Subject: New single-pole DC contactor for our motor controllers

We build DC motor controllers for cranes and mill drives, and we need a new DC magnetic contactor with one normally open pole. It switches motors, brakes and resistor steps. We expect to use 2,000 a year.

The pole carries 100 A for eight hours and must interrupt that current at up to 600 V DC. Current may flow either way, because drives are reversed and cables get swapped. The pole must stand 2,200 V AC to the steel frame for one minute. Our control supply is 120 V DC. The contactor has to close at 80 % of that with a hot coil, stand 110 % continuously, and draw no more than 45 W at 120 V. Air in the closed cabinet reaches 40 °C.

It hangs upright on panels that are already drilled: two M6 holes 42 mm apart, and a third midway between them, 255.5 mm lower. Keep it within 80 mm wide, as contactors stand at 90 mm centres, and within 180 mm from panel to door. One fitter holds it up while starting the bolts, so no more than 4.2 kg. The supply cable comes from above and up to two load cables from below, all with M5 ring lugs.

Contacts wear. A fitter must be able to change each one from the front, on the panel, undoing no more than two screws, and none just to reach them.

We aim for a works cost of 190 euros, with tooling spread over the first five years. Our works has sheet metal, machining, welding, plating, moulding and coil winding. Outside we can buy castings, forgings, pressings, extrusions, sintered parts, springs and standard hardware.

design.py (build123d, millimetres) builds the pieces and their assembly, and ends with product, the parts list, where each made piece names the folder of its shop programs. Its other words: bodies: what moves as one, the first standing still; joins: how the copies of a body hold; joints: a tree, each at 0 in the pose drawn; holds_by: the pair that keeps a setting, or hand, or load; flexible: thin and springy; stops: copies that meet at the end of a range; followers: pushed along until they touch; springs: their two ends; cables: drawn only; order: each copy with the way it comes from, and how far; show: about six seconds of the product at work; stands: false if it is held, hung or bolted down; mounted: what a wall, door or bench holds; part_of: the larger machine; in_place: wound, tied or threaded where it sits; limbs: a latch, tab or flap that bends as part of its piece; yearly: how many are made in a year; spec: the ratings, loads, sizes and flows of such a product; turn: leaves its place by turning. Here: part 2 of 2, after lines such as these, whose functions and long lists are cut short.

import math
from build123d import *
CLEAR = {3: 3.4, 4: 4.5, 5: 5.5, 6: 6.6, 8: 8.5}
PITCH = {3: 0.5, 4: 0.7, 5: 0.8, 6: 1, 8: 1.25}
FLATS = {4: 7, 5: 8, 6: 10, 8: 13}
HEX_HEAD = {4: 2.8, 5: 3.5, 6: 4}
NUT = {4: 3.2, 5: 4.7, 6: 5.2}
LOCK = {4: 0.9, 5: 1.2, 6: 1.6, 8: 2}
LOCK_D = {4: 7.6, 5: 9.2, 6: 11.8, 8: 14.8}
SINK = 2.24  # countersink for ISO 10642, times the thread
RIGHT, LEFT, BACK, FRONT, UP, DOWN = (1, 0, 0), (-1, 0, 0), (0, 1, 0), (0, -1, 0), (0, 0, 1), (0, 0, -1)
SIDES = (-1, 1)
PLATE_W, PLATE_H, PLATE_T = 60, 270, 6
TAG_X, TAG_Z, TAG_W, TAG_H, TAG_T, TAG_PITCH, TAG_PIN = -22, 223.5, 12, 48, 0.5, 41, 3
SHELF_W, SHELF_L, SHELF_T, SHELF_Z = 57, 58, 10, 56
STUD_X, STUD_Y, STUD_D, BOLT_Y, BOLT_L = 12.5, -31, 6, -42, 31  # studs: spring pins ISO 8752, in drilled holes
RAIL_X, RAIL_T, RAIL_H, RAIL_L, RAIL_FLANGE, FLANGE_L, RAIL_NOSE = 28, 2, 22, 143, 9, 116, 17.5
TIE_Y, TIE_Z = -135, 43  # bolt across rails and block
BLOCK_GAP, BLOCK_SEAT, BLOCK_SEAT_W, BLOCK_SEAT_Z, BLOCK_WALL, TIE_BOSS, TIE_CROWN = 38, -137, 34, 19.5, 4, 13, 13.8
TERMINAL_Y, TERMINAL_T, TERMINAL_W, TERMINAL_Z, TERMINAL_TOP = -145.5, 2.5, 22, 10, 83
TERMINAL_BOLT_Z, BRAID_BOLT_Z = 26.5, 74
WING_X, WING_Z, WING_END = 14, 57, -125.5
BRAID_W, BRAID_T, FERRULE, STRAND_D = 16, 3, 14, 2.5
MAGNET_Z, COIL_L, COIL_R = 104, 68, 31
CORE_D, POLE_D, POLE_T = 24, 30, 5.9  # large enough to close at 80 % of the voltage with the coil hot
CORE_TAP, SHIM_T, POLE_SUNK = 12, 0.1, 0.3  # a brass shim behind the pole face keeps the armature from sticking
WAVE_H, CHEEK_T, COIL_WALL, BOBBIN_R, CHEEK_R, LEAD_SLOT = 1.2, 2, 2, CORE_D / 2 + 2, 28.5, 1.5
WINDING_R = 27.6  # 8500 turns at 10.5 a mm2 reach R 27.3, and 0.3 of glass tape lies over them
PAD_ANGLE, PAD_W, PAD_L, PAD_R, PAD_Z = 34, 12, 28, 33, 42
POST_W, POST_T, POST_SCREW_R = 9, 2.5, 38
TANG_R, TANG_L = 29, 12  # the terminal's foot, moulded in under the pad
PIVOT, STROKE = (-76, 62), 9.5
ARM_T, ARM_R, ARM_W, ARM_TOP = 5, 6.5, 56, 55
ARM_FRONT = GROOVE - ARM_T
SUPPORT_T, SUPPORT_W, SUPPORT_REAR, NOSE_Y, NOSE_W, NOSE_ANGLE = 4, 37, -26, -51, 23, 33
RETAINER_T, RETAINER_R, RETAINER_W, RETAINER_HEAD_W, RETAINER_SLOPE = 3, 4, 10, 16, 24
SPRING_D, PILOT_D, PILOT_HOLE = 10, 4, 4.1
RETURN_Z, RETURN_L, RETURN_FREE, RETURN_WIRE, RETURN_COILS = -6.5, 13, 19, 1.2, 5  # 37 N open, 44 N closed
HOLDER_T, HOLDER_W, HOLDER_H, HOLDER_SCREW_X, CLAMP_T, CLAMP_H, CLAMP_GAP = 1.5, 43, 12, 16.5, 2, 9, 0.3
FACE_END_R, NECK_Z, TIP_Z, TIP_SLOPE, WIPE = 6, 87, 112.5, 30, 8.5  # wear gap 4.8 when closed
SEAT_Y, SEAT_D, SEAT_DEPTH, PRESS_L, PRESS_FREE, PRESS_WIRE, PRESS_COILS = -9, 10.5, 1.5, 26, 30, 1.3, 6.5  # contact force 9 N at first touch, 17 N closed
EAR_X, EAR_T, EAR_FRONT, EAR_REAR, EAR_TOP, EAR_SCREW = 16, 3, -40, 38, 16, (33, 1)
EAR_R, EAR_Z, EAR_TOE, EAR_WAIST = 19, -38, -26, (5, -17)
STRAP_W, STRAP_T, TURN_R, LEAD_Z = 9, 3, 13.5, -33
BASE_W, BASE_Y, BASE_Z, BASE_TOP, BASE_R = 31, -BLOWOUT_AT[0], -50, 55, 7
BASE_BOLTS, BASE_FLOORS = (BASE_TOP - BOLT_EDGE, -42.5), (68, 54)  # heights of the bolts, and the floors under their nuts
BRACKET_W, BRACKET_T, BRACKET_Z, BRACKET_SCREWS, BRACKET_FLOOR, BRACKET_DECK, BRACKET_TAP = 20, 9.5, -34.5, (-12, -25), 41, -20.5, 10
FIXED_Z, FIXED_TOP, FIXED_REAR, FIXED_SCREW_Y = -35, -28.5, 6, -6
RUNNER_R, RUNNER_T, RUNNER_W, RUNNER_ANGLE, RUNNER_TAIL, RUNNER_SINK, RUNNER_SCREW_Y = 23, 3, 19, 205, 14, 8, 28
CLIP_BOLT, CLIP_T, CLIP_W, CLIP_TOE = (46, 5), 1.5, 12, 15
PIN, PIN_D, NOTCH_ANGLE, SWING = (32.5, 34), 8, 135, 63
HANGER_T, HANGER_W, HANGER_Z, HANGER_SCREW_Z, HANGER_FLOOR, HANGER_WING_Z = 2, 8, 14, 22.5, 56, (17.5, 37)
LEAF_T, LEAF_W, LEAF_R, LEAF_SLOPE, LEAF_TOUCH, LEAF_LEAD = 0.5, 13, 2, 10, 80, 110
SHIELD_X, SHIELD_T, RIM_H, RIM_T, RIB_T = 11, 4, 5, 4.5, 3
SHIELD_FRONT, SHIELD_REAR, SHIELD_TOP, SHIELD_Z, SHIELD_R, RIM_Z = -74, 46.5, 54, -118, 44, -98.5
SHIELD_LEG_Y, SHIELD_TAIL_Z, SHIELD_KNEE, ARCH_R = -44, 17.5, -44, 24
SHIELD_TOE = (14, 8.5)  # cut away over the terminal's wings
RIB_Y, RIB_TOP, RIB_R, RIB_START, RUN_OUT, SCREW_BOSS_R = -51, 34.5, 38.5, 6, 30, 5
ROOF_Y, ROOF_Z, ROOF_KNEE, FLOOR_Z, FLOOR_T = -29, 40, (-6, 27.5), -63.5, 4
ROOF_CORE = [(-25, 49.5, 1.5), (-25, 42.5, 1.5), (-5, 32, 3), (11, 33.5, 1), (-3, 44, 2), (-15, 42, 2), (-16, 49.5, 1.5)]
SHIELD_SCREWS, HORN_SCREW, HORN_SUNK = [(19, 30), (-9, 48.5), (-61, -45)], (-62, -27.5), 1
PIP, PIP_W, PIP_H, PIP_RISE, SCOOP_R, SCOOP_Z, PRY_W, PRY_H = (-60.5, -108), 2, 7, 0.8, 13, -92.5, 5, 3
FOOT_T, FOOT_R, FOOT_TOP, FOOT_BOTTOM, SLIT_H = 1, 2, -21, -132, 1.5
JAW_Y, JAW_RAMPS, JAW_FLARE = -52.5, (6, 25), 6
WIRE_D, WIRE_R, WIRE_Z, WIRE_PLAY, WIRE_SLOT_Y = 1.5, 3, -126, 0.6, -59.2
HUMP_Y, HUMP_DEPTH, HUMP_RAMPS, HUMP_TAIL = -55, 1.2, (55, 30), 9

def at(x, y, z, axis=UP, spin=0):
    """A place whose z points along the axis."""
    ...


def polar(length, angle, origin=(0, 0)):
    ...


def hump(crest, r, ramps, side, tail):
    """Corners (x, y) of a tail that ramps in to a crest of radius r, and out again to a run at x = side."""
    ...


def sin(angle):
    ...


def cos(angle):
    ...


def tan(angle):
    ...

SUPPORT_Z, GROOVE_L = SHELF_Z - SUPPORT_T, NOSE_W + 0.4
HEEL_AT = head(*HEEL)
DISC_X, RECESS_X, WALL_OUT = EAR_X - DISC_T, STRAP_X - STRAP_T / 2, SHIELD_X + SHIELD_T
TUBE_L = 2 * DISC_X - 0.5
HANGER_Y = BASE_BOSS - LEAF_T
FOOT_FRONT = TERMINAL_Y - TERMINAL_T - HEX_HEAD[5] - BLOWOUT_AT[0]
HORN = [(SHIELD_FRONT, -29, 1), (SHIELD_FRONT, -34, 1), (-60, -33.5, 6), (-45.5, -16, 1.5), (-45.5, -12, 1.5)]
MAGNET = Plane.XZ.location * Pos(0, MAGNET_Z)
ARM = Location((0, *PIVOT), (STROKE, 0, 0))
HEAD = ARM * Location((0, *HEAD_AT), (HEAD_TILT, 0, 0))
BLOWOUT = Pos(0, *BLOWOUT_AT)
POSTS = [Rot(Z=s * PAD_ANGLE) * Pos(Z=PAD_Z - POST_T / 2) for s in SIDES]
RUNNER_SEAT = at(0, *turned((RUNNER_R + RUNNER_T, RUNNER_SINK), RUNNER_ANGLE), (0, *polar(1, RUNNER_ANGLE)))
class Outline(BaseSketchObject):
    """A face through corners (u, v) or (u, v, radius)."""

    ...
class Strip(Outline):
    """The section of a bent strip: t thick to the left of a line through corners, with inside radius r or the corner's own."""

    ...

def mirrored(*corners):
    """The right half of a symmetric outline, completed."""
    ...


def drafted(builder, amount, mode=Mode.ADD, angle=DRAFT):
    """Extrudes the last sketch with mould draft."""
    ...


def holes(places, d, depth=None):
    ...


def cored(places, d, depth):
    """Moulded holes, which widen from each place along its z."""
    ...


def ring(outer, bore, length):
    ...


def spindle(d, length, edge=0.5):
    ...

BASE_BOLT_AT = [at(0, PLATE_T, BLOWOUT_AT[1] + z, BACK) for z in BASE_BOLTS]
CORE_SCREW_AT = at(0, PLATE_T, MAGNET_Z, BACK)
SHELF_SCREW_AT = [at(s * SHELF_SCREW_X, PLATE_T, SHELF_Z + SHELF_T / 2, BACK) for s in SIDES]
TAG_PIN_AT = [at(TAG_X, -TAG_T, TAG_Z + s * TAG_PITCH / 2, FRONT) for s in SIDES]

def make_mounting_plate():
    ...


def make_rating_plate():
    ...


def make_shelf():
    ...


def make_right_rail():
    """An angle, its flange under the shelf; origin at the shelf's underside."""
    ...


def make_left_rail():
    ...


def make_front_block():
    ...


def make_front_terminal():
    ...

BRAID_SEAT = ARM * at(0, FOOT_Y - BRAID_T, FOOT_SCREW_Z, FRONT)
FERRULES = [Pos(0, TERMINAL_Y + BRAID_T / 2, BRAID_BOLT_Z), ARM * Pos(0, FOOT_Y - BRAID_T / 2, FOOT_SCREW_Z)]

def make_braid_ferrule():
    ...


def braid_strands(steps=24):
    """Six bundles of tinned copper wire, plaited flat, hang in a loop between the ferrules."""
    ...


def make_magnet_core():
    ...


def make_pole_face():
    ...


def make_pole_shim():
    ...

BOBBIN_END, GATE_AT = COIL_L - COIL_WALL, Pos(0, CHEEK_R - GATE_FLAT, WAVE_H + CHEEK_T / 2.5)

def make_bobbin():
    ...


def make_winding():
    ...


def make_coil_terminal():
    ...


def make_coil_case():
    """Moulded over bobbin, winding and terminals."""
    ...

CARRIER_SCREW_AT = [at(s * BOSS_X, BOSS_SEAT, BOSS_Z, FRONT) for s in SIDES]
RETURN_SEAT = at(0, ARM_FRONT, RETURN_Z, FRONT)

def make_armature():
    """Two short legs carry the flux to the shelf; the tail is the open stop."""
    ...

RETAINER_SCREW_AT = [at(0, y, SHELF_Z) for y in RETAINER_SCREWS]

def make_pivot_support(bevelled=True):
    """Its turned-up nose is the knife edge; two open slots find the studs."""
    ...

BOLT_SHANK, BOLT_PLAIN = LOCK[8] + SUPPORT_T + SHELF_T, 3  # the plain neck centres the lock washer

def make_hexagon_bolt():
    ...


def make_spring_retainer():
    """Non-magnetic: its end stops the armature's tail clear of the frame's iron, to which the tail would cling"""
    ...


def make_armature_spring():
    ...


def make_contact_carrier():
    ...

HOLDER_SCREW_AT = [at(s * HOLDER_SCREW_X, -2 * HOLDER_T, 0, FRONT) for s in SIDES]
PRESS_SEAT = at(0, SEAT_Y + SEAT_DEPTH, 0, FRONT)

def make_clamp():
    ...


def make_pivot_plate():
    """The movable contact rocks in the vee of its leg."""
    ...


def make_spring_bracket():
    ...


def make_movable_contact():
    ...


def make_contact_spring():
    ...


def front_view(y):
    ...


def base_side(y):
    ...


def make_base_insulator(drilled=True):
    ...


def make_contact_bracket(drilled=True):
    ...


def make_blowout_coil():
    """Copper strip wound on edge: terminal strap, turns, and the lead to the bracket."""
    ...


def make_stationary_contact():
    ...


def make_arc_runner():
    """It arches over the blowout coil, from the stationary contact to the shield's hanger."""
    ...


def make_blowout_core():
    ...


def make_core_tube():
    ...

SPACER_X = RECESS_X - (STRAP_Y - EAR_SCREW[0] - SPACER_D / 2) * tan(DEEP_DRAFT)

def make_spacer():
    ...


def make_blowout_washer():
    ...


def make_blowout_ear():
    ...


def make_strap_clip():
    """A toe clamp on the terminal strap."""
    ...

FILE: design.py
def make_shield_hanger():
    """Two open notches take the shield's pin, with 3 of play a side: raised and set aside, the shield rests on either ear at 20 degrees."""
    wing, low, high, front = HANGER_W / 2 + 2 * HANGER_T, *HANGER_WING_Z, PIN[0] - PIN_D
    with BuildPart() as part:
        with BuildSketch(Plane.XY.offset(low)):
            Strip(HANGER_T, HANGER_T, *mirrored((wing, front), (wing, HANGER_Y)))
        extrude(amount=high - low)
        with BuildSketch(Plane.YZ):
            Outline((HANGER_Y, low), (HANGER_Y, high), (front, high), (front, low, PIN_D - 0.5))
            with Locations(Location(PIN, NOTCH_ANGLE) * Pos(PIN_D)):
                SlotCenterToCenter(2 * PIN_D, PIN_D + 0.3, mode=Mode.SUBTRACT)
        extrude(amount=wing, both=True, mode=Mode.INTERSECT)
        with BuildSketch(Plane.YZ):
            Strip(HANGER_T, HANGER_T, (RUNNER_SCREW_Y - 5, HANGER_Z - HANGER_T), (HANGER_Y, HANGER_Z - HANGER_T), (HANGER_Y, low))
        extrude(amount=HANGER_W / 2, both=True)
        holes([at(0, HANGER_Y, HANGER_SCREW_Z, BACK)], 4)
        holes([(0, RUNNER_SCREW_Y)], CLEAR[4])
    return part.part

def make_shield_spring():
    """A leaf that presses the pin into the notches; its turned-up end lets the pin in."""
    centre = polar(PIN_D / 2 + LEAF_R + LEAF_T, LEAF_TOUCH, PIN)
    knee = polar(-(LEAF_R + LEAF_T) / sin((LEAF_LEAD - LEAF_SLOPE) / 2), (LEAF_LEAD + LEAF_SLOPE) / 2, centre)
    with BuildPart() as part:
        with BuildSketch(Plane.YZ):
            Strip(LEAF_T, LEAF_R, polar(4.5, LEAF_LEAD, knee), knee, (HANGER_Y, knee[1] + (HANGER_Y - knee[0]) * tan(LEAF_SLOPE)), (HANGER_Y, HANGER_SCREW_Z - 6))
        extrude(amount=LEAF_W / 2, both=True)
        holes([at(0, HANGER_Y, HANGER_SCREW_Z, BACK)], CLEAR[4])
    return part.part


# ---------------------------------------------------------------- arc shield
def make_right_shield():
    inside, outside, rim = Plane.YZ.offset(SHIELD_X), Plane.YZ.offset(WALL_OUT), WALL_OUT + RIM_H
    gutter, rear_screw, top_screw, low_screw = SHIELD_FRONT + RIM_T, *SHIELD_SCREWS
    with BuildPart() as part:
        with BuildSketch(inside):
            Outline((SHIELD_REAR, SHIELD_TAIL_Z, SHIELD_REAR - PIN[0]), (SHIELD_REAR, SHIELD_TOP, 18), (SHIELD_FRONT, SHIELD_TOP, SHIELD_R), (SHIELD_FRONT, RIM_Z, 1), (gutter + 0.5, RIM_Z),
                    (gutter + 0.5, SHIELD_Z + SHIELD_TOE[1], 1), (gutter + 0.5 + SHIELD_TOE[0], SHIELD_Z, 1), (SHIELD_LEG_Y, SHIELD_Z, 1), (SHIELD_LEG_Y, SHIELD_KNEE, 22), (-ARCH_R, EAR_Z, 2), (-ARCH_R, 0), (0, 0), (0, SHIELD_TAIL_Z))
            Circle(ARCH_R, mode=Mode.SUBTRACT)
        drafted(part, SHIELD_T + RIM_H)
        with BuildSketch(Plane.YZ.offset(rim)):  # sunk face inside the rim
            Outline((BASE_Y, SHIELD_TOP - RIM_T), (gutter, SHIELD_TOP - RIM_T, SHIELD_R - RIM_T), (gutter, -PLATE_H), (BASE_Y, -PLATE_H))
            with Locations((top_screw[0], SHIELD_TOP)):
                SlotCenterToCenter(2 * (SHIELD_TOP - top_screw[1]), 2 * SCREW_BOSS_R, rotation=90)
        drafted(part, -RIM_H, Mode.SUBTRACT)
        with BuildSketch(outside):
            Strip(RIB_T, RIB_R - RIB_T, (RIB_START, RIB_TOP), (RIB_Y, RIB_TOP), (RIB_Y, SHIELD_Z + 0.5))
        drafted(part, RIM_H)
        for z, start in ((SHIELD_TOP, SHIELD_REAR - 8), (RIB_TOP, RIB_START)):  # rim and rib run out toward the rear
            with BuildSketch(Plane.XY.offset(z)):
                Outline((WALL_OUT, start), (rim, start - RUN_OUT), (rim, BASE_Y), (WALL_OUT, BASE_Y))
            extrude(amount=-12, mode=Mode.SUBTRACT)
        with BuildSketch(outside), Locations(rear_screw):
            Circle(6)
            Circle(4.6, mode=Mode.SUBTRACT)
        extrude(amount=1.5)
        with BuildSketch(inside):  # barriers that close the chute behind and below
            Outline(rear_screw, (*ROOF_KNEE, 6), (ROOF_Y, ROOF_Z, 3), (ROOF_Y, SHIELD_TOP - 0.3, 1), (top_screw[0] + 3, SHIELD_TOP - 0.3, 4), polar(3, 45, rear_screw))
            Outline(polar(2, 245, low_screw), (SHIELD_FRONT + 0.3, FLOOR_Z + FLOOR_T), (SHIELD_FRONT + 0.3, FLOOR_Z, 1), (SHIELD_FRONT + 3, FLOOR_Z, 1), polar(4.5, 295, low_screw))
            with Locations(*SHIELD_SCREWS):
                Circle(SCREW_BOSS_R)
        drafted(part, -SHIELD_X)
        with BuildSketch(Plane.YZ):
            Outline(*ROOF_CORE)
        drafted(part, SHIELD_X, Mode.SUBTRACT)
        with BuildSketch(inside):  # seat of the horn
            Outline(*HORN)
            offset(amount=0.4)
        extrude(amount=HORN_SUNK, mode=Mode.SUBTRACT)
        cored([at(SHIELD_X, *p, way) for p in (*SHIELD_SCREWS, HORN_SCREW, PIN) for way in (LEFT, RIGHT)], CLEAR[4], SHIELD_X)
    return part.part


def make_left_shield():
    return mirror(make_right_shield(), Plane.YZ)


def make_shield_pin():
    with BuildPart() as part:
        spindle(PIN_D, 2 * SHIELD_X, 0.3)
        Hole(4 / 2)
    return part.part


def make_arc_horn(drilled=True):
    """The arc leaves the movable contact for this horn; its screws and the foot clip's jaws lead it to the front terminal."""
    with BuildPart() as part:
        with BuildSketch(Plane.YZ):
            Outline(*HORN)
        extrude(amount=SHIELD_X + HORN_SUNK, both=True)
        if drilled:
            holes([at(0, *HORN_SCREW, RIGHT)], 4)
    return part.part


FOOT_X = WALL_OUT + FOOT_T


def make_foot_clip(embossed=True):
    """Its two jaws are bent closer than they sit, and grip the wings of the front terminal with about 15 N each."""
    front, edge, waist, band = FOOT_FRONT - FOOT_T, SHIELD_FRONT + RIM_T + 0.5, RIM_Z - 1, SHIELD_Z - 1
    jaw = hump((WING_X + FOOT_T, JAW_Y), FOOT_R, JAW_RAMPS, FOOT_X, JAW_FLARE)
    with BuildPart() as part:
        with BuildSketch(Plane.XY.offset(band - SLIT_H)):
            Strip(FOOT_T, FOOT_R, *mirrored((-FOOT_X, RIB_Y), (-FOOT_X, front)))
        extrude(amount=FOOT_TOP - band + SLIT_H)
        with BuildSketch(Plane.YZ):
            Outline((front, FOOT_BOTTOM), (edge + 3, FOOT_BOTTOM), (edge + 3, band), (RIB_Y - 0.5, band), (RIB_Y - 0.5, FOOT_TOP, 2), (edge, FOOT_TOP, 2), (edge, waist, 1), (front, waist))
            with Locations(HORN_SCREW, SHIELD_SCREWS[2]):
                Circle(CLEAR[4] / 2, mode=Mode.SUBTRACT)
        extrude(amount=FOOT_X, both=True, mode=Mode.INTERSECT)
        with BuildSketch(Plane.XY.offset(FOOT_BOTTOM)):  # jaws
            Strip(FOOT_T, FOOT_R, *mirrored(*jaw, (FOOT_X, front))[::-1])
        extrude(amount=band - SLIT_H - FOOT_BOTTOM)
        for s in SIDES:  # slots for the catch wire
            with BuildSketch(Plane.XY.offset(WIRE_Z)):
                Outline((0, WIRE_SLOT_Y - FOOT_X * tan(JAW_RAMPS[0])), (2 * s * FOOT_X, WIRE_SLOT_Y + FOOT_X * tan(JAW_RAMPS[0])), (2 * s * FOOT_X, 0), (0, 0))
            extrude(amount=WIRE_D / 2 + 0.1, both=True, mode=Mode.SUBTRACT)
        with BuildSketch(front_view(FOOT_FRONT)):  # scoop, and the notch for a screwdriver
            with Locations((0, SCOOP_Z)):
                Circle(SCOOP_R)
            with Locations((0, FOOT_BOTTOM)):
                Rectangle(PRY_W, 2 * PRY_H)
        extrude(amount=FOOT_T, mode=Mode.SUBTRACT)
        if embossed:
            for x, mode in ((FOOT_X, Mode.ADD), (WALL_OUT, Mode.SUBTRACT)):
                with BuildSketch(*[Plane((s * x, *PIP), UP, (s, 0, 0)) for s in SIDES]):
                    SlotOverall(PIP_H + 2 * PIP_RISE, PIP_W + 2 * PIP_RISE)
                extrude(amount=PIP_RISE, taper=45, mode=mode)
    return part.part


WIRE_X, WIRE_FRONT = FOOT_X + WIRE_PLAY + WIRE_D / 2, FOOT_FRONT - FOOT_T - WIRE_D / 2
WIRE_PATH = mirrored(*hump((WING_X - HUMP_DEPTH + WIRE_D / 2, HUMP_Y), WIRE_R, HUMP_RAMPS, WIRE_X, HUMP_TAIL), (WIRE_X, WIRE_FRONT))


def make_catch_wire():
    """Its legs are bent closer than they sit. The humps ride over the bends of the terminal's wings and drop into their windows; their steep side keeps the wire on the clip."""
    with BuildPart() as part:
        with BuildLine() as path:
            FilletPolyline(*WIRE_PATH, radius=WIRE_R)
        with BuildSketch(path.wire() ^ 0):
            Circle(WIRE_D / 2)
        sweep()
    return part.part


# ---------------------------------------------------------------- standard parts
def hexagon(d, height):
    corner, edge = FLATS[d] / 2 / cos(30), 0.06 * FLATS[d]
    extrude(Face(Wire.make_polygon([polar(corner, a) for a in range(0, 360, 60)])), height)
    revolve(Plane.XZ * Face(Wire.make_polygon([(0, 0), (FLATS[d] / 2, 0), (corner + 0.1, edge), (corner + 0.1, height - edge), (FLATS[d] / 2, height), (0, height)])), mode=Mode.INTERSECT)


def shank(d, length):
    Cylinder(d / 2, length, align=(Align.CENTER, Align.CENTER, Align.MAX))
    chamfer(edges().sort_by(Axis.Z)[0], 0.1 * d)


def make_hex_screw(d, length):
    with BuildPart() as part:
        hexagon(d, HEX_HEAD[d])
        shank(d, length)
    return part.part


def make_nut(d):
    with BuildPart() as part:
        hexagon(d, NUT[d])
        Hole(d / 2)
    return part.part


def make_flat_screw(d, length):
    with BuildPart() as part:
        shank(d, length)
        Cone(0, SINK * d / 2, SINK * d / 2, align=(Align.CENTER, Align.CENTER, Align.MAX))
        with BuildSketch():
            RegularPolygon(0.33 * d, 6, major_radius=False)
        extrude(amount=-0.44 * d, mode=Mode.SUBTRACT)
    return part.part


def make_pan_screw(length, cross=False):
    """M4, slotted (ISO 1580) or with a cross recess (ISO 7045)."""
    height = 3.1 if cross else 2.4
    with BuildPart() as part:
        shank(4, length)
        Cylinder(4, height, align=(Align.CENTER, Align.CENTER, Align.MIN))
        fillet(edges().sort_by(Axis.Z)[-1], height / 2)
        with BuildSketch(Plane.XY.offset(height)), PolarLocations(0, 1 + cross, angular_range=180):
            Rectangle(4.4 if cross else 8, 1.2 - 0.3 * cross)
        extrude(amount=-height / 2, mode=Mode.SUBTRACT)
    return part.part

def make_lock_washer(d):
    with BuildPart() as part:
        add(ring(LOCK_D[d], d + 0.1, LOCK[d]))
        with Locations(Location((LOCK_D[d] / 2, 0, LOCK[d] / 2), (30, 0, 0))):
            Box(LOCK_D[d], 0.3, 4 * LOCK[d], mode=Mode.SUBTRACT)
    return part.part


def dome(d, height, z=0, way=1):
    arc = Edge.make_tangent_arc((0, 0, z + way * height), RIGHT, (d / 2, 0, z))
    revolve(Face(Wire([arc, *Wire.make_polygon([arc @ 1, (0, 0, z), arc @ 0], close=False).edges()])))


def make_rivet(grip):
    with BuildPart() as part:
        Cylinder(PILOT_D / 2, grip, align=(Align.CENTER, Align.CENTER, Align.MAX))
        dome(7, 2.4)
        dome(7, 2.4, -grip, -1)
    return part.part


def make_drive_pin():
    with BuildPart() as part:
        shank(TAG_PIN, 6)
        dome(5.2, 1.8)
    return part.part


def make_stud():
    with BuildPart() as part:
        spindle(STUD_D, SHELF_T + SUPPORT_T, 0.6)
        Hole(STUD_D / 2 - 1.2)
        Box(0.7, STUD_D, 4 * SHELF_T, align=(Align.CENTER, Align.MIN, Align.CENTER), mode=Mode.SUBTRACT)
    return part.part


def make_wave_washer():
    wave = (WAVE_H - 0.4) / 2
    rims = [Edge.make_spline([(*polar(r, a), wave + wave * cos(3 * a)) for a in range(0, 360, 10)], periodic=True) for r in (25.3 / 2, 35 / 2)]
    with BuildPart() as part:
        extrude(Face.make_surface_from_curves(*rims), amount=0.4, dir=UP)
    return part.part


# Seats of screw heads and nuts that have a lock washer
TIE_NUT, TERMINAL_NUT = at(RAIL_X, TIE_Y, TIE_Z, RIGHT), at(0, BLOCK_SEAT, TERMINAL_BOLT_Z, BACK)
TRAPPED_NUT, BASE_NUT = [BLOWOUT * at(0, y, z, FRONT) for y, z in zip(BASE_FLOORS, BASE_BOLTS)]
FIXED_SEAT = BLOWOUT * at(0, FIXED_SCREW_Y, FIXED_Z, DOWN)
M5_NUTS = [BLOWOUT * at(EAR_X + EAR_T, 0, 0, RIGHT), BLOWOUT * at(RECESS_X + STRAP_T + CLIP_T, *CLIP_BOLT, RIGHT), at(0, TERMINAL_Y + BRAID_T, BRAID_BOLT_Z, BACK)]
BRACKET_SEATS = [BLOWOUT * at(0, BRACKET_FLOOR, z, BACK) for z in BRACKET_SCREWS]
SHIELD_SEATS = list(zip((WALL_OUT, WALL_OUT, FOOT_X), SHIELD_SCREWS))
M4_NUTS = [BLOWOUT * at(EAR_X + EAR_T, *EAR_SCREW, RIGHT), *[BLOWOUT * at(x, *p, RIGHT) for x, p in SHIELD_SEATS]]
RUNNER_TOP_SEAT, SHORT_SEATS = BLOWOUT * at(0, RUNNER_SCREW_Y, HANGER_Z + RUNNER_T), [MAGNET * p * Pos(0, POST_SCREW_R, POST_T) for p in POSTS]
SIDE_SEATS = [BLOWOUT * at(s * x, *p, (s, 0, 0), 45) for x, p in ((WALL_OUT, PIN), (FOOT_X, HORN_SCREW)) for s in SIDES]
HOLDER_SEATS, CARRIER_SEATS = [HEAD * p for p in HOLDER_SCREW_AT], [ARM * p for p in CARRIER_SCREW_AT]
BOLT_SEATS = [at(s * STUD_X, BOLT_Y, SUPPORT_Z, DOWN, 30) for s in SIDES]
RUNNER_NUT = BLOWOUT * at(0, RUNNER_SCREW_Y, HANGER_Z - HANGER_T, DOWN, 90)


def locked(seats, d, part):
    return [seat * Pos(Z=LOCK[d]) * part for seat in seats]


def placed(seats, part):
    return [seat * part for seat in seats]


if __name__ == "__main__":
    across = Plane.YZ.location
    assembly = Compound(children=[
        Location() * make_mounting_plate(),  # Mounting plate-1
        Plane.XZ.location * Pos(TAG_X, TAG_Z) * make_rating_plate(),  # Rating plate-1
        *placed(TAG_PIN_AT, make_drive_pin()),  # Drive pin
        Pos(Z=SHELF_Z) * make_shelf(),  # Shelf-1
        *placed(SHELF_SCREW_AT, make_flat_screw(5, 16)),  # Shelf screw
        *placed([Pos(s * STUD_X, STUD_Y, SUPPORT_Z) for s in SIDES], make_stud()),  # Stud
        Pos(Z=SHELF_Z) * make_left_rail(),  # Left rail-1
        Pos(Z=SHELF_Z) * make_right_rail(),  # Right rail-1
        Location() * make_front_block(),  # Front block-1
        at(-RAIL_X, TIE_Y, TIE_Z, LEFT) * make_hex_screw(6, 65),  # Tie bolt-1
        Location() * make_front_terminal(),  # Front terminal-1
        at(0, TERMINAL_Y - TERMINAL_T, TERMINAL_BOLT_Z, FRONT) * make_hex_screw(6, 20),  # Terminal bolt-1
        *placed(FERRULES, make_braid_ferrule()),  # Braid ferrule
        at(0, TERMINAL_Y - TERMINAL_T, BRAID_BOLT_Z, FRONT) * make_hex_screw(5, 16),  # Braid bolt-1
        MAGNET * make_magnet_core(),  # Magnet core-1
        MAGNET * make_wave_washer(),  # Wave washer-1
        MAGNET * make_bobbin(),  # Bobbin-1
        MAGNET * make_winding(),  # Coil winding-1
        MAGNET * make_coil_case(),  # Coil case-1
        *placed([MAGNET * p for p in POSTS], make_coil_terminal()),  # Coil terminal
        MAGNET * Pos(Z=COIL_L) * make_pole_shim(),  # Pole shim-1
        MAGNET * Pos(Z=COIL_L + SHIM_T) * make_pole_face(),  # Pole face-1
        CORE_SCREW_AT * make_flat_screw(6, 16),  # Core screw-1
        MAGNET * Pos(Z=COIL_L + SHIM_T + POLE_T - POLE_SUNK) * make_flat_screw(6, 16),  # Pole screw-1
        Location() * make_pivot_support(),  # Pivot support-1
        *locked(BOLT_SEATS, 8, make_hexagon_bolt()),  # Hexagon bolt
        Location() * make_spring_retainer(),  # Spring retainer-1
        *placed(RETAINER_SCREW_AT, make_flat_screw(3, 8)),  # Retainer screw
        ARM * RETURN_SEAT * Pos(Z=RETURN_L + RETAINER_T) * make_rivet(RETAINER_T),  # Retainer pilot-1
        ARM * RETURN_SEAT * make_armature_spring(),  # Armature spring-1
        ARM * make_armature(),  # Armature-1
        ARM * RETURN_SEAT * make_rivet(ARM_T),  # Armature pilot-1
        ARM * make_contact_carrier(),  # Contact carrier-1
        *locked(CARRIER_SEATS, 4, make_pan_screw(12, cross=True)),  # Carrier screw
        HEAD * make_clamp(),  # Clamp-1
        HEAD * make_pivot_plate(),  # Pivot plate-1
        HEAD * make_spring_bracket(),  # Spring bracket-1
        HEAD * PRESS_SEAT * Pos(Z=PRESS_L + HOLDER_T) * make_rivet(HOLDER_T),  # Bracket pilot-1
        *locked(HOLDER_SEATS, 4, make_pan_screw(10)),  # Holder screw
        HEAD * PRESS_SEAT * make_contact_spring(),  # Contact spring-1
        ARM * make_movable_contact(),  # Movable contact-1
        *locked([BRAID_SEAT], 5, make_hex_screw(5, 10)),  # Braid screw
        BLOWOUT * make_base_insulator(),  # Base insulator-1
        BASE_BOLT_AT[0] * make_flat_screw(6, 25),  # Upper base screw-1
        BASE_BOLT_AT[1] * make_flat_screw(6, 40),  # Lower base screw-1
        BLOWOUT * make_contact_bracket(),  # Contact bracket-1
        *locked(BRACKET_SEATS, 5, make_hex_screw(5, 20)),  # Bracket screw
        BLOWOUT * make_blowout_coil(),  # Blowout coil-1
        BLOWOUT * make_stationary_contact(),  # Stationary contact-1
        *locked([FIXED_SEAT], 6, make_hex_screw(6, 16)),  # Contact screw
        BLOWOUT * make_arc_runner(),  # Arc runner-1
        BLOWOUT * RUNNER_SEAT * make_flat_screw(3, 8),  # Runner screw-1
        *locked([RUNNER_TOP_SEAT], 4, make_pan_screw(10)),  # Runner top screw
        *locked(SHORT_SEATS, 4, make_pan_screw(6)),  # Short screw
        BLOWOUT * across * Pos(Z=-EAR_X) * make_blowout_core(),  # Blowout core-1
        BLOWOUT * across * Pos(Z=-TUBE_L / 2) * make_core_tube(),  # Core tube-1
        BLOWOUT * across * Pos(*EAR_SCREW, SPACER_X) * make_spacer(),  # Spacer-1
        *placed([BLOWOUT * Pos(x) for x in (-EAR_X, DISC_X)], make_blowout_washer()),  # Blowout washer
        *placed([BLOWOUT * Pos(x) for x in (-EAR_X - EAR_T, EAR_X)], make_blowout_ear()),  # Blowout ear
        BLOWOUT * at(-EAR_X - EAR_T, 0, 0, LEFT) * make_hex_screw(5, 45),  # Ear bolt-1
        BLOWOUT * at(-EAR_X - EAR_T, *EAR_SCREW, LEFT, 90) * make_pan_screw(45),  # Ear screw-1
        BLOWOUT * make_strap_clip(),  # Strap clip-1
        BLOWOUT * at(-base_side(CLIP_BOLT[0] + 2), *CLIP_BOLT, LEFT) * make_hex_screw(5, 40),  # Clip bolt-1
        BLOWOUT * make_shield_hanger(),  # Shield hanger-1
        BLOWOUT * make_shield_spring(),  # Shield spring-1
        BLOWOUT * at(0, HANGER_FLOOR, HANGER_SCREW_Z, BACK) * make_hex_screw(4, 16),  # Hanger screw-1
        BLOWOUT * make_left_shield(),  # Left shield-1
        BLOWOUT * make_right_shield(),  # Right shield-1
        BLOWOUT * across * Pos(*PIN, -SHIELD_X) * make_shield_pin(),  # Shield pin-1
        BLOWOUT * make_arc_horn(),  # Arc horn-1
        BLOWOUT * make_foot_clip(),  # Foot clip-1
        BLOWOUT * Pos(Z=WIRE_Z) * make_catch_wire(),  # Catch wire-1
        *locked(SIDE_SEATS, 4, make_pan_screw(12)),  # Side screw
        *placed([BLOWOUT * at(-x, *p, LEFT) for x, p in SHIELD_SEATS[:2]], make_pan_screw(35)),  # Shield screw
        BLOWOUT * at(-FOOT_X, *SHIELD_SCREWS[2], LEFT) * make_pan_screw(40),  # Foot screw-1
        *placed([*[seat * Pos(Z=LOCK[4]) for seat in M4_NUTS], RUNNER_NUT], make_nut(4)),  # Nut M4
        *locked(M5_NUTS, 5, make_nut(5)),  # Nut M5
        *placed([*[seat * Pos(Z=LOCK[6]) for seat in (BASE_NUT, TIE_NUT, TERMINAL_NUT)], TRAPPED_NUT], make_nut(6)),  # Nut M6
        *placed([*M4_NUTS, RUNNER_TOP_SEAT, *SHORT_SEATS, *HOLDER_SEATS, *CARRIER_SEATS, *SIDE_SEATS], make_lock_washer(4)),  # Lock washer M4
        *placed([*M5_NUTS, *BRACKET_SEATS, BRAID_SEAT], make_lock_washer(5)),  # Lock washer M5
        *placed([BASE_NUT, TIE_NUT, TERMINAL_NUT, FIXED_SEAT], make_lock_washer(6)),  # Lock washer M6
        *placed(BOLT_SEATS, make_lock_washer(8)),  # Lock washer M8
    ])


def made(name, material, finish, **more):
    return {name: {"folder": name.lower().replace(" ", "_"), "material": material, "finish": finish, **more}}


def copies(name, *numbers):
    return [f"{name}-{n}" for n in numbers]


def slotted(length, material="zinc steel"):
    return {"bought": f"slotted pan head screw ISO 1580 M4x{length}", "material": material, "finish": material,
            "threads": [{"male": True, "d": 4, "pitch": PITCH[4], "from": [0, 0, 0], "to": [0, 0, -length]}]}


def step(way, travel, *put):
    return {"put": list(put), "from": list(way), "travel": travel}


def nutted(way, d, nuts):
    return [step(way, 25, *copies(f"Lock washer M{d}", *nuts)), step(way, 25, *copies(f"Nut M{d}", *nuts))]


def way_of(place):
    return tuple(Plane(place).z_dir)


STEEL, SHEET, PLATED, COPPER = "mild steel S235", "steel DC01", "zinc steel", "copper"
CATCHES = {"left catch": -1, "right catch": 1}
ARM_OUT, HEAD_OUT, SHIELD_OUT = way_of(ARM * RETURN_SEAT), way_of(HEAD * PRESS_SEAT), (0, *polar(1, NOTCH_ANGLE))
HEAD_IN = [-v for v in HEAD_OUT]

product = {
    "name": "DC magnetic contactor, 100 A, one normally open pole",
    "yearly": 2000,
    "pieces": {
        **made("Mounting plate", STEEL, PLATED),
        **made("Rating plate", "aluminium 5052-H32", "black paint"),
        **made("Shelf", STEEL, PLATED, threads=[{"male": False, "d": 8, "pitch": PITCH[8], "from": [s * STUD_X, BOLT_Y, 0], "to": [s * STUD_X, BOLT_Y, SHELF_T]} for s in SIDES]),
        **made("Left rail", STEEL, PLATED),
        **made("Right rail", STEEL, PLATED),
        **made("Front block", "bakelite", "#8a8884 plastic"),
        **made("Front terminal", COPPER, "tin"),
        **made("Magnet core", STEEL, PLATED),
        **made("Pole face", STEEL, PLATED),
        **made("Pole shim", "brass C260", "brass"),
        **made("Bobbin", "PPS-GF40", "#6e6e6e plastic"),
        **made("Coil case", "bakelite", "#6e6e6e plastic"),
        **made("Coil terminal", "brass C260", "tin"),
        **made("Pivot support", STEEL, PLATED),
        **made("Hexagon bolt", "free-cutting steel 11SMnPb30", PLATED, threads=[{"male": True, "d": 8, "pitch": PITCH[8], "from": [0, 0, -BOLT_PLAIN], "to": [0, 0, -BOLT_SHANK]}]),
        **made("Spring retainer", "stainless steel 304", "stainless steel"),
        **made("Armature spring", "spring steel", "bright steel"),
        **made("Armature", STEEL, PLATED),
        **made("Contact carrier", "bakelite", "#8a8884 plastic"),
        **made("Clamp", SHEET, PLATED),
        **made("Pivot plate", SHEET, PLATED),
        **made("Spring bracket", SHEET, PLATED),
        **made("Contact spring", "spring steel", "nickel"),
        **made("Movable contact", COPPER, COPPER),
        **made("Base insulator", "bakelite", "#636160 plastic"),
        **made("Contact bracket", "brass CC754S", "tin"),
        **made("Blowout coil", COPPER, "tin"),
        **made("Stationary contact", COPPER, COPPER),
        **made("Arc runner", COPPER, COPPER),
        **made("Blowout core", STEEL, PLATED),
        **made("Core tube", "phenolic laminate", "#4a3a30 plastic"),
        **made("Spacer", "phenolic laminate", "#4a3a30 plastic"),
        **made("Blowout washer", "phenolic laminate", "#302c2a plastic"),
        **made("Blowout ear", STEEL, PLATED),
        **made("Strap clip", "brass C260", "tin"),
        **made("Shield hanger", "structural steel S355", PLATED),
        **made("Shield spring", "stainless spring steel 301", "stainless steel", flexible=True),
        **made("Left shield", "melamine", "#1c1c1c plastic"),
        **made("Right shield", "melamine", "#1c1c1c plastic"),
        **made("Shield pin", "free-cutting steel 11SMnPb30", PLATED),
        **made("Arc horn", "brass CC754S", "nickel"),
        **made("Foot clip", "phosphor bronze", "tin"),
        **made("Catch wire", "stainless spring steel 301", "stainless steel", flexible=True),
        "Coil winding": {"bought": "enamelled copper magnet wire 0.25, grade 2, class H, 8500 turns, taped: coil 120 V DC 37 W", "material": COPPER, "finish": COPPER, "grams": 500},
        "Braid ferrule": {"bought": "pressed end of a flexible copper braid connector, 29 mm2, 140 A", "material": COPPER, "finish": "tin", "grams": 5},
        "Wave washer": {"bought": "wave spring washer 25 x 35 x 0.4, for 25 mm shaft, 60 N", "material": "spring steel", "finish": "bright steel", "grams": 1.4, "flexible": True},
        "Stud": {"bought": "slotted spring pin ISO 8752 6 x 14, heavy duty", "material": "spring steel", "finish": "oiled spring steel", "grams": 1.8},
        "Drive pin": {"bought": "grooved pin 3 x 6, round head, steel, ISO 8746", "material": "mild steel", "finish": PLATED, "grams": 0.5},
        **{f"Lock washer M{d}": {"bought": f"spring lock washer M{d}, DIN 127 B, {d + 0.1} x {LOCK_D[d]} x {LOCK[d]}", "material": PLATED, "finish": PLATED} for d in LOCK},
        **{f"Nut M{d}": {"bought": f"ISO4032 M{d}"} for d in NUT},
        **{name: {"bought": part} for name, part in {
            "Shelf screw": "ISO10642 M5x16 thread lock", "Core screw": "ISO10642 M6x16 thread lock", "Retainer screw": "ISO10642 M3x8 thread lock", "Runner screw": "ISO10642 M3x8 thread lock",
            "Upper base screw": "ISO10642 M6x25 thread lock", "Lower base screw": "ISO10642 M6x40", "Carrier screw": "ISO7045 M4x12",
            "Tie bolt": "ISO4017 M6x65", "Terminal bolt": "ISO4017 M6x20", "Contact screw": "ISO4017 M6x16", "Braid bolt": "ISO4017 M5x16", "Braid screw": "ISO4017 M5x10",
            "Bracket screw": "ISO4017 M5x20", "Ear bolt": "ISO4017 M5x45", "Clip bolt": "ISO4017 M5x40", "Hanger screw": "ISO4017 M4x16 thread lock",
            "Armature pilot": "RIVET 4x5", "Retainer pilot": "RIVET 4x3", "Bracket pilot": "RIVET 4x1.5"}.items()},
        "Pole screw": {"bought": "ISO10642 M6x16 thread lock", "material": "brass", "finish": "brass"},
        "Short screw": slotted(6), "Holder screw": slotted(10), "Runner top screw": slotted(10), "Side screw": slotted(12),
        "Shield screw": slotted(35), "Foot screw": slotted(40), "Ear screw": slotted(45, "brass"),
    },
    "bodies": {
        "frame": ["Mounting plate-1"],
        "armature": ["Armature-1", "Armature pilot-1", "Contact carrier-1", "Clamp-1", "Pivot plate-1", "Spring bracket-1", "Bracket pilot-1",
                     *copies("Carrier screw", 1, 2), *copies("Holder screw", 1, 2), *copies("Lock washer M4", 8, 9, 10, 11)],
        "contact": ["Movable contact-1", "Braid ferrule-2", "Braid screw-1", "Lock washer M5-6"],
        "shield": ["Left shield-1", "Right shield-1", "Shield pin-1", "Arc horn-1", "Foot clip-1", "Catch wire-1",
                   *copies("Side screw", 1, 2, 3, 4), *copies("Shield screw", 1, 2), "Foot screw-1", *copies("Nut M4", 2, 3, 4), *copies("Lock washer M4", 2, 3, 4, 12, 13, 14, 15)],
    },

    "joins": [
        ["Left rail-1", "Shelf-1", "weld"], ["Right rail-1", "Shelf-1", "weld"],  # flare-bevel welds along the rails' bends
        ["Blowout coil-1", "Contact bracket-1", "solder"],  # silver brazed by torch, not soft soldered
        ["Coil winding-1", "Bobbin-1", "linked"],  # wound on
        *[["Coil case-1", insert, "overmould"] for insert in ("Bobbin-1", "Coil winding-1", *copies("Coil terminal", 1, 2))],
        *[[pin, "Mounting plate-1", "press"] for pin in copies("Drive pin", 1, 2)], *[[stud, "Shelf-1", "press"] for stud in copies("Stud", 1, 2)],
        ["Catch wire-1", "Foot clip-1", "snap"],
    ],
    "joints": [
        {"name": "close", "type": "hinge", "on": "frame", "moves": "armature", "at": [0, *PIVOT], "axis": LEFT, "range": [0, STROKE]},  # a knife edge in a groove, with no pin
        {"name": "wipe", "type": "hinge", "on": "armature", "moves": "contact", "at": (ARM * Pos(0, *HEEL_AT)).position, "axis": RIGHT, "range": [0, WIPE]},  # a heel in a vee, with no pin
        # The catch wire holds the shield down. Its pin lies in open notches, and lifting past the stop levers it out
        {"name": "service", "type": "hinge", "on": "frame", "moves": "shield", "at": (BLOWOUT * Pos(0, *PIN)).position, "axis": LEFT, "range": [0, SWING], "holds_by": "hand"},
    ],
    "stops": [
        {"joint": "close", "at": 0, "between": ["Armature-1", "Spring retainer-1"]},
        {"joint": "close", "at": STROKE, "between": ["Armature-1", "Pole face-1"]},
        {"joint": "service", "at": 0, "between": ["Foot clip-1", "Braid bolt-1"]},
        {"joint": "service", "at": SWING, "between": ["Left shield-1", "Base insulator-1"]},
    ],
    "followers": [{"joint": "wipe", "between": ["Movable contact-1", "Stationary contact-1"], "toward": -1},
                  *[{"joint": name, "between": [name, "Front terminal-1"], "toward": -1} for name in CATCHES]],
    "springs": [
        {"copy": "Armature spring-1", "from": ["armature", (ARM * RETURN_SEAT).position], "to": ["frame", (ARM * RETURN_SEAT * Pos(Z=RETURN_L)).position]},
        {"copy": "Contact spring-1", "from": ["contact", (HEAD * PRESS_SEAT).position], "to": ["armature", (HEAD * PRESS_SEAT * Pos(Z=PRESS_L)).position]},
    ],
    "cables": [*braid_strands(),  # one bought braid of fine wires, pressed into both ferrules
               *[{"d": 0.6, "finish": COPPER, "through": [["frame", (MAGNET * post * Pos(0, r, z)).position, BACK] for r, z in ((WINDING_R + 0.3, BOBBIN_END - CHEEK_T - PAD_Z), (TANG_R + 0.3, TANG_L))]} for post in POSTS]],  # coil leads, moulded in
    # Each leg of the catch wire bends with its half of the front bar
    "limbs": [{"name": name, "of": "Catch wire-1", "box": [[min(s * 4, s * 25), WIRE_FRONT - WIRE_D, -WIRE_D], [max(s * 4, s * 25), 0, WIRE_D]],
               "at": (BLOWOUT * Pos(s * 4, WIRE_FRONT, WIRE_Z)).position, "axis": [0, 0, -s], "range": [0, 4]} for name, s in CATCHES.items()],
    "order": [
        {"put": ["Mounting plate-1"]},
        step(FRONT, 10, "Rating plate-1"), step(FRONT, 10, *copies("Drive pin", 1, 2)),
        {"group": "frame", "steps": [{"put": ["Shelf-1"]}, step(DOWN, 20, "Left rail-1", "Right rail-1"), step(UP, 20, *copies("Stud", 1, 2))]},
        step(FRONT, 20, "@frame"), step(BACK, 20, *copies("Shelf screw", 1, 2)),
        step(FRONT, 20, "Magnet core-1"), step(BACK, 20, "Core screw-1"),
        {"group": "blowout", "steps": [
            {"put": ["Contact bracket-1"]}, step(UP, 40, "Blowout coil-1"),
            step(BACK, 40, "Base insulator-1"), step(BACK, 45, *copies("Lock washer M5", 4, 5)), step(BACK, 60, *copies("Bracket screw", 1, 2)),
            step(FRONT, 30, "Nut M6-4"), step(UP, 50, "Nut M4-5"), step(UP, 50, "Shield spring-1"), step(LEFT, 40, "Shield hanger-1"), step(BACK, 45, "Hanger screw-1"),
            step(LEFT, 30, "Arc runner-1"), step(way_of(RUNNER_SEAT), 12, "Runner screw-1"), step(UP, 5, "Lock washer M4-5"), step(UP, 12, "Runner top screw-1"),
            step(DOWN, 20, "Stationary contact-1"), step(DOWN, 10, "Lock washer M6-4"), step(DOWN, 20, "Contact screw-1"),
            step(RIGHT, 35, "Core tube-1"), step(RIGHT, 35, "Blowout core-1"), step(RIGHT, 10, "Spacer-1"),
            step(LEFT, 10, "Blowout washer-1"), step(RIGHT, 10, "Blowout washer-2"), step(LEFT, 10, "Blowout ear-1"), step(RIGHT, 10, "Blowout ear-2"), step(RIGHT, 10, "Strap clip-1"),
            step(LEFT, 50, "Ear bolt-1", "Ear screw-1", "Clip bolt-1"), *nutted(RIGHT, 4, [1]), *nutted(RIGHT, 5, [1, 2])]},
        step(FRONT, 20, "@blowout"), step(BACK, 45, "Upper base screw-1", "Lower base screw-1"), *nutted(FRONT, 6, [1]),
        {"group": "coil", "steps": [
            {"put": ["Bobbin-1"]}, {"put": ["Coil winding-1"], "in_place": "wound"},
            step(UP, 20, *copies("Coil terminal", 1, 2)), step(FRONT, 70, "Coil case-1"),  # the terminals are soldered to their leads and laid in the mould's parting
            step(FRONT, 10, *copies("Lock washer M4", 6, 7)), step(FRONT, 10, *copies("Short screw", 1, 2))]},
        step(FRONT, 70, "Wave washer-1"), step(FRONT, 75, "@coil"), step(FRONT, 10, "Pole shim-1"), step(FRONT, 10, "Pole face-1"), step(FRONT, 20, "Pole screw-1"),
        {"group": "retainer", "steps": [{"put": ["Spring retainer-1"]}, step(ARM_OUT, 10, "Retainer pilot-1")]},
        {"group": "bracket", "steps": [{"put": ["Spring bracket-1"]}, step(HEAD_OUT, 10, "Bracket pilot-1")]},
        {"group": "armature", "steps": [
            {"put": ["Armature-1"]}, step(ARM_OUT, 10, "Armature pilot-1"), step(ARM_OUT, 10, "Armature spring-1"),
            {"put": ["@retainer"], "path": [[0, *polar(-17, RETAINER_SLOPE + 2)], [0, *polar(-12, RETAINER_SLOPE / 2)], [0, -30, 0]],  # tilted, it passes through the window and over the tail
             "turn": {"at": (ARM * Pos(0, ARM_FRONT - RETURN_L, RETURN_Z - SPRING_D / 2)).position, "axis": RIGHT, "angle": 3}},
            step(BACK, 55, "Pivot support-1"), step(UP, 12, *copies("Retainer screw", 1, 2)),
            step(ARM_OUT, 20, "Contact carrier-1"), step(ARM_OUT, 12, *copies("Lock washer M4", 10, 11)), step(ARM_OUT, 20, *copies("Carrier screw", 1, 2)),
            step(HEAD_IN, 30, "Clamp-1"), step(HEAD_OUT, 20, "Pivot plate-1"), step(HEAD_OUT, 20, "Movable contact-1"),
            step(ARM_OUT, 5, "Braid ferrule-2"), step(ARM_OUT, 5, "Lock washer M5-6"), step(ARM_OUT, 12, "Braid screw-1"), step(HEAD_OUT, 10, "Contact spring-1"),
            step(HEAD_OUT, 35, "@bracket"), step(HEAD_OUT, 10, *copies("Lock washer M4", 8, 9)), step(HEAD_OUT, 12, *copies("Holder screw", 1, 2))]},
        step(FRONT, 125, "@armature"), step(DOWN, 10, *copies("Lock washer M8", 1, 2)), step(DOWN, 20, *copies("Hexagon bolt", 1, 2)),
        step(FRONT, 35, "Front block-1"), step(LEFT, 70, "Tie bolt-1"), *nutted(RIGHT, 6, [2]),
        step(FRONT, 25, "Front terminal-1"), step(FRONT, 25, "Terminal bolt-1", "Braid bolt-1"),
        {"put": ["Braid ferrule-1"], "path": [[0, 15, 0], [0, 0, 5], [40, 0, 0]]}, *nutted(BACK, 6, [3]), *nutted(BACK, 5, [3]),
        {"group": "shield", "steps": [
            {"put": ["Right shield-1"]}, step(LEFT, 10, "Arc horn-1", "Shield pin-1"), step(LEFT, 20, "Left shield-1"), step(DOWN, 100, "Foot clip-1"),
            step(LEFT, 5, *copies("Lock washer M4", 12, 14)), step(RIGHT, 5, *copies("Lock washer M4", 13, 15)),
            step(LEFT, 45, *copies("Side screw", 1, 3), *copies("Shield screw", 1, 2), "Foot screw-1"), step(RIGHT, 15, *copies("Side screw", 2, 4)), *nutted(RIGHT, 4, [2, 3, 4]),
            step(FRONT, 35, "Catch wire-1")]},
        {**step(SHIELD_OUT, 60, "@shield"), "turn": {"at": (BLOWOUT * Pos(0, *PIN)).position, "axis": LEFT, "angle": 45}},  # hooked in raised, then swung down until the catch snaps
    ],
    "show": [{"move": {"close": STROKE}, "seconds": 0.6}, {"move": {"close": 0}, "seconds": 0.6}, {"move": {"service": SWING - 3}, "seconds": 1.3},
             {"move": {"close": STROKE}, "seconds": 1.2}, {"move": {"close": 0}, "seconds": 1}, {"move": {"service": 0}, "seconds": 1.3}],
    "stands": False,
    "mounted": ["Mounting plate-1"],
    "part_of": "DC motor controller, in its closed cabinet",
    "spec": {"volts": 120, "watts": 37, "size": [None, None, PLATE_H], "grams": 3700},  # volts and watts of the coil
}
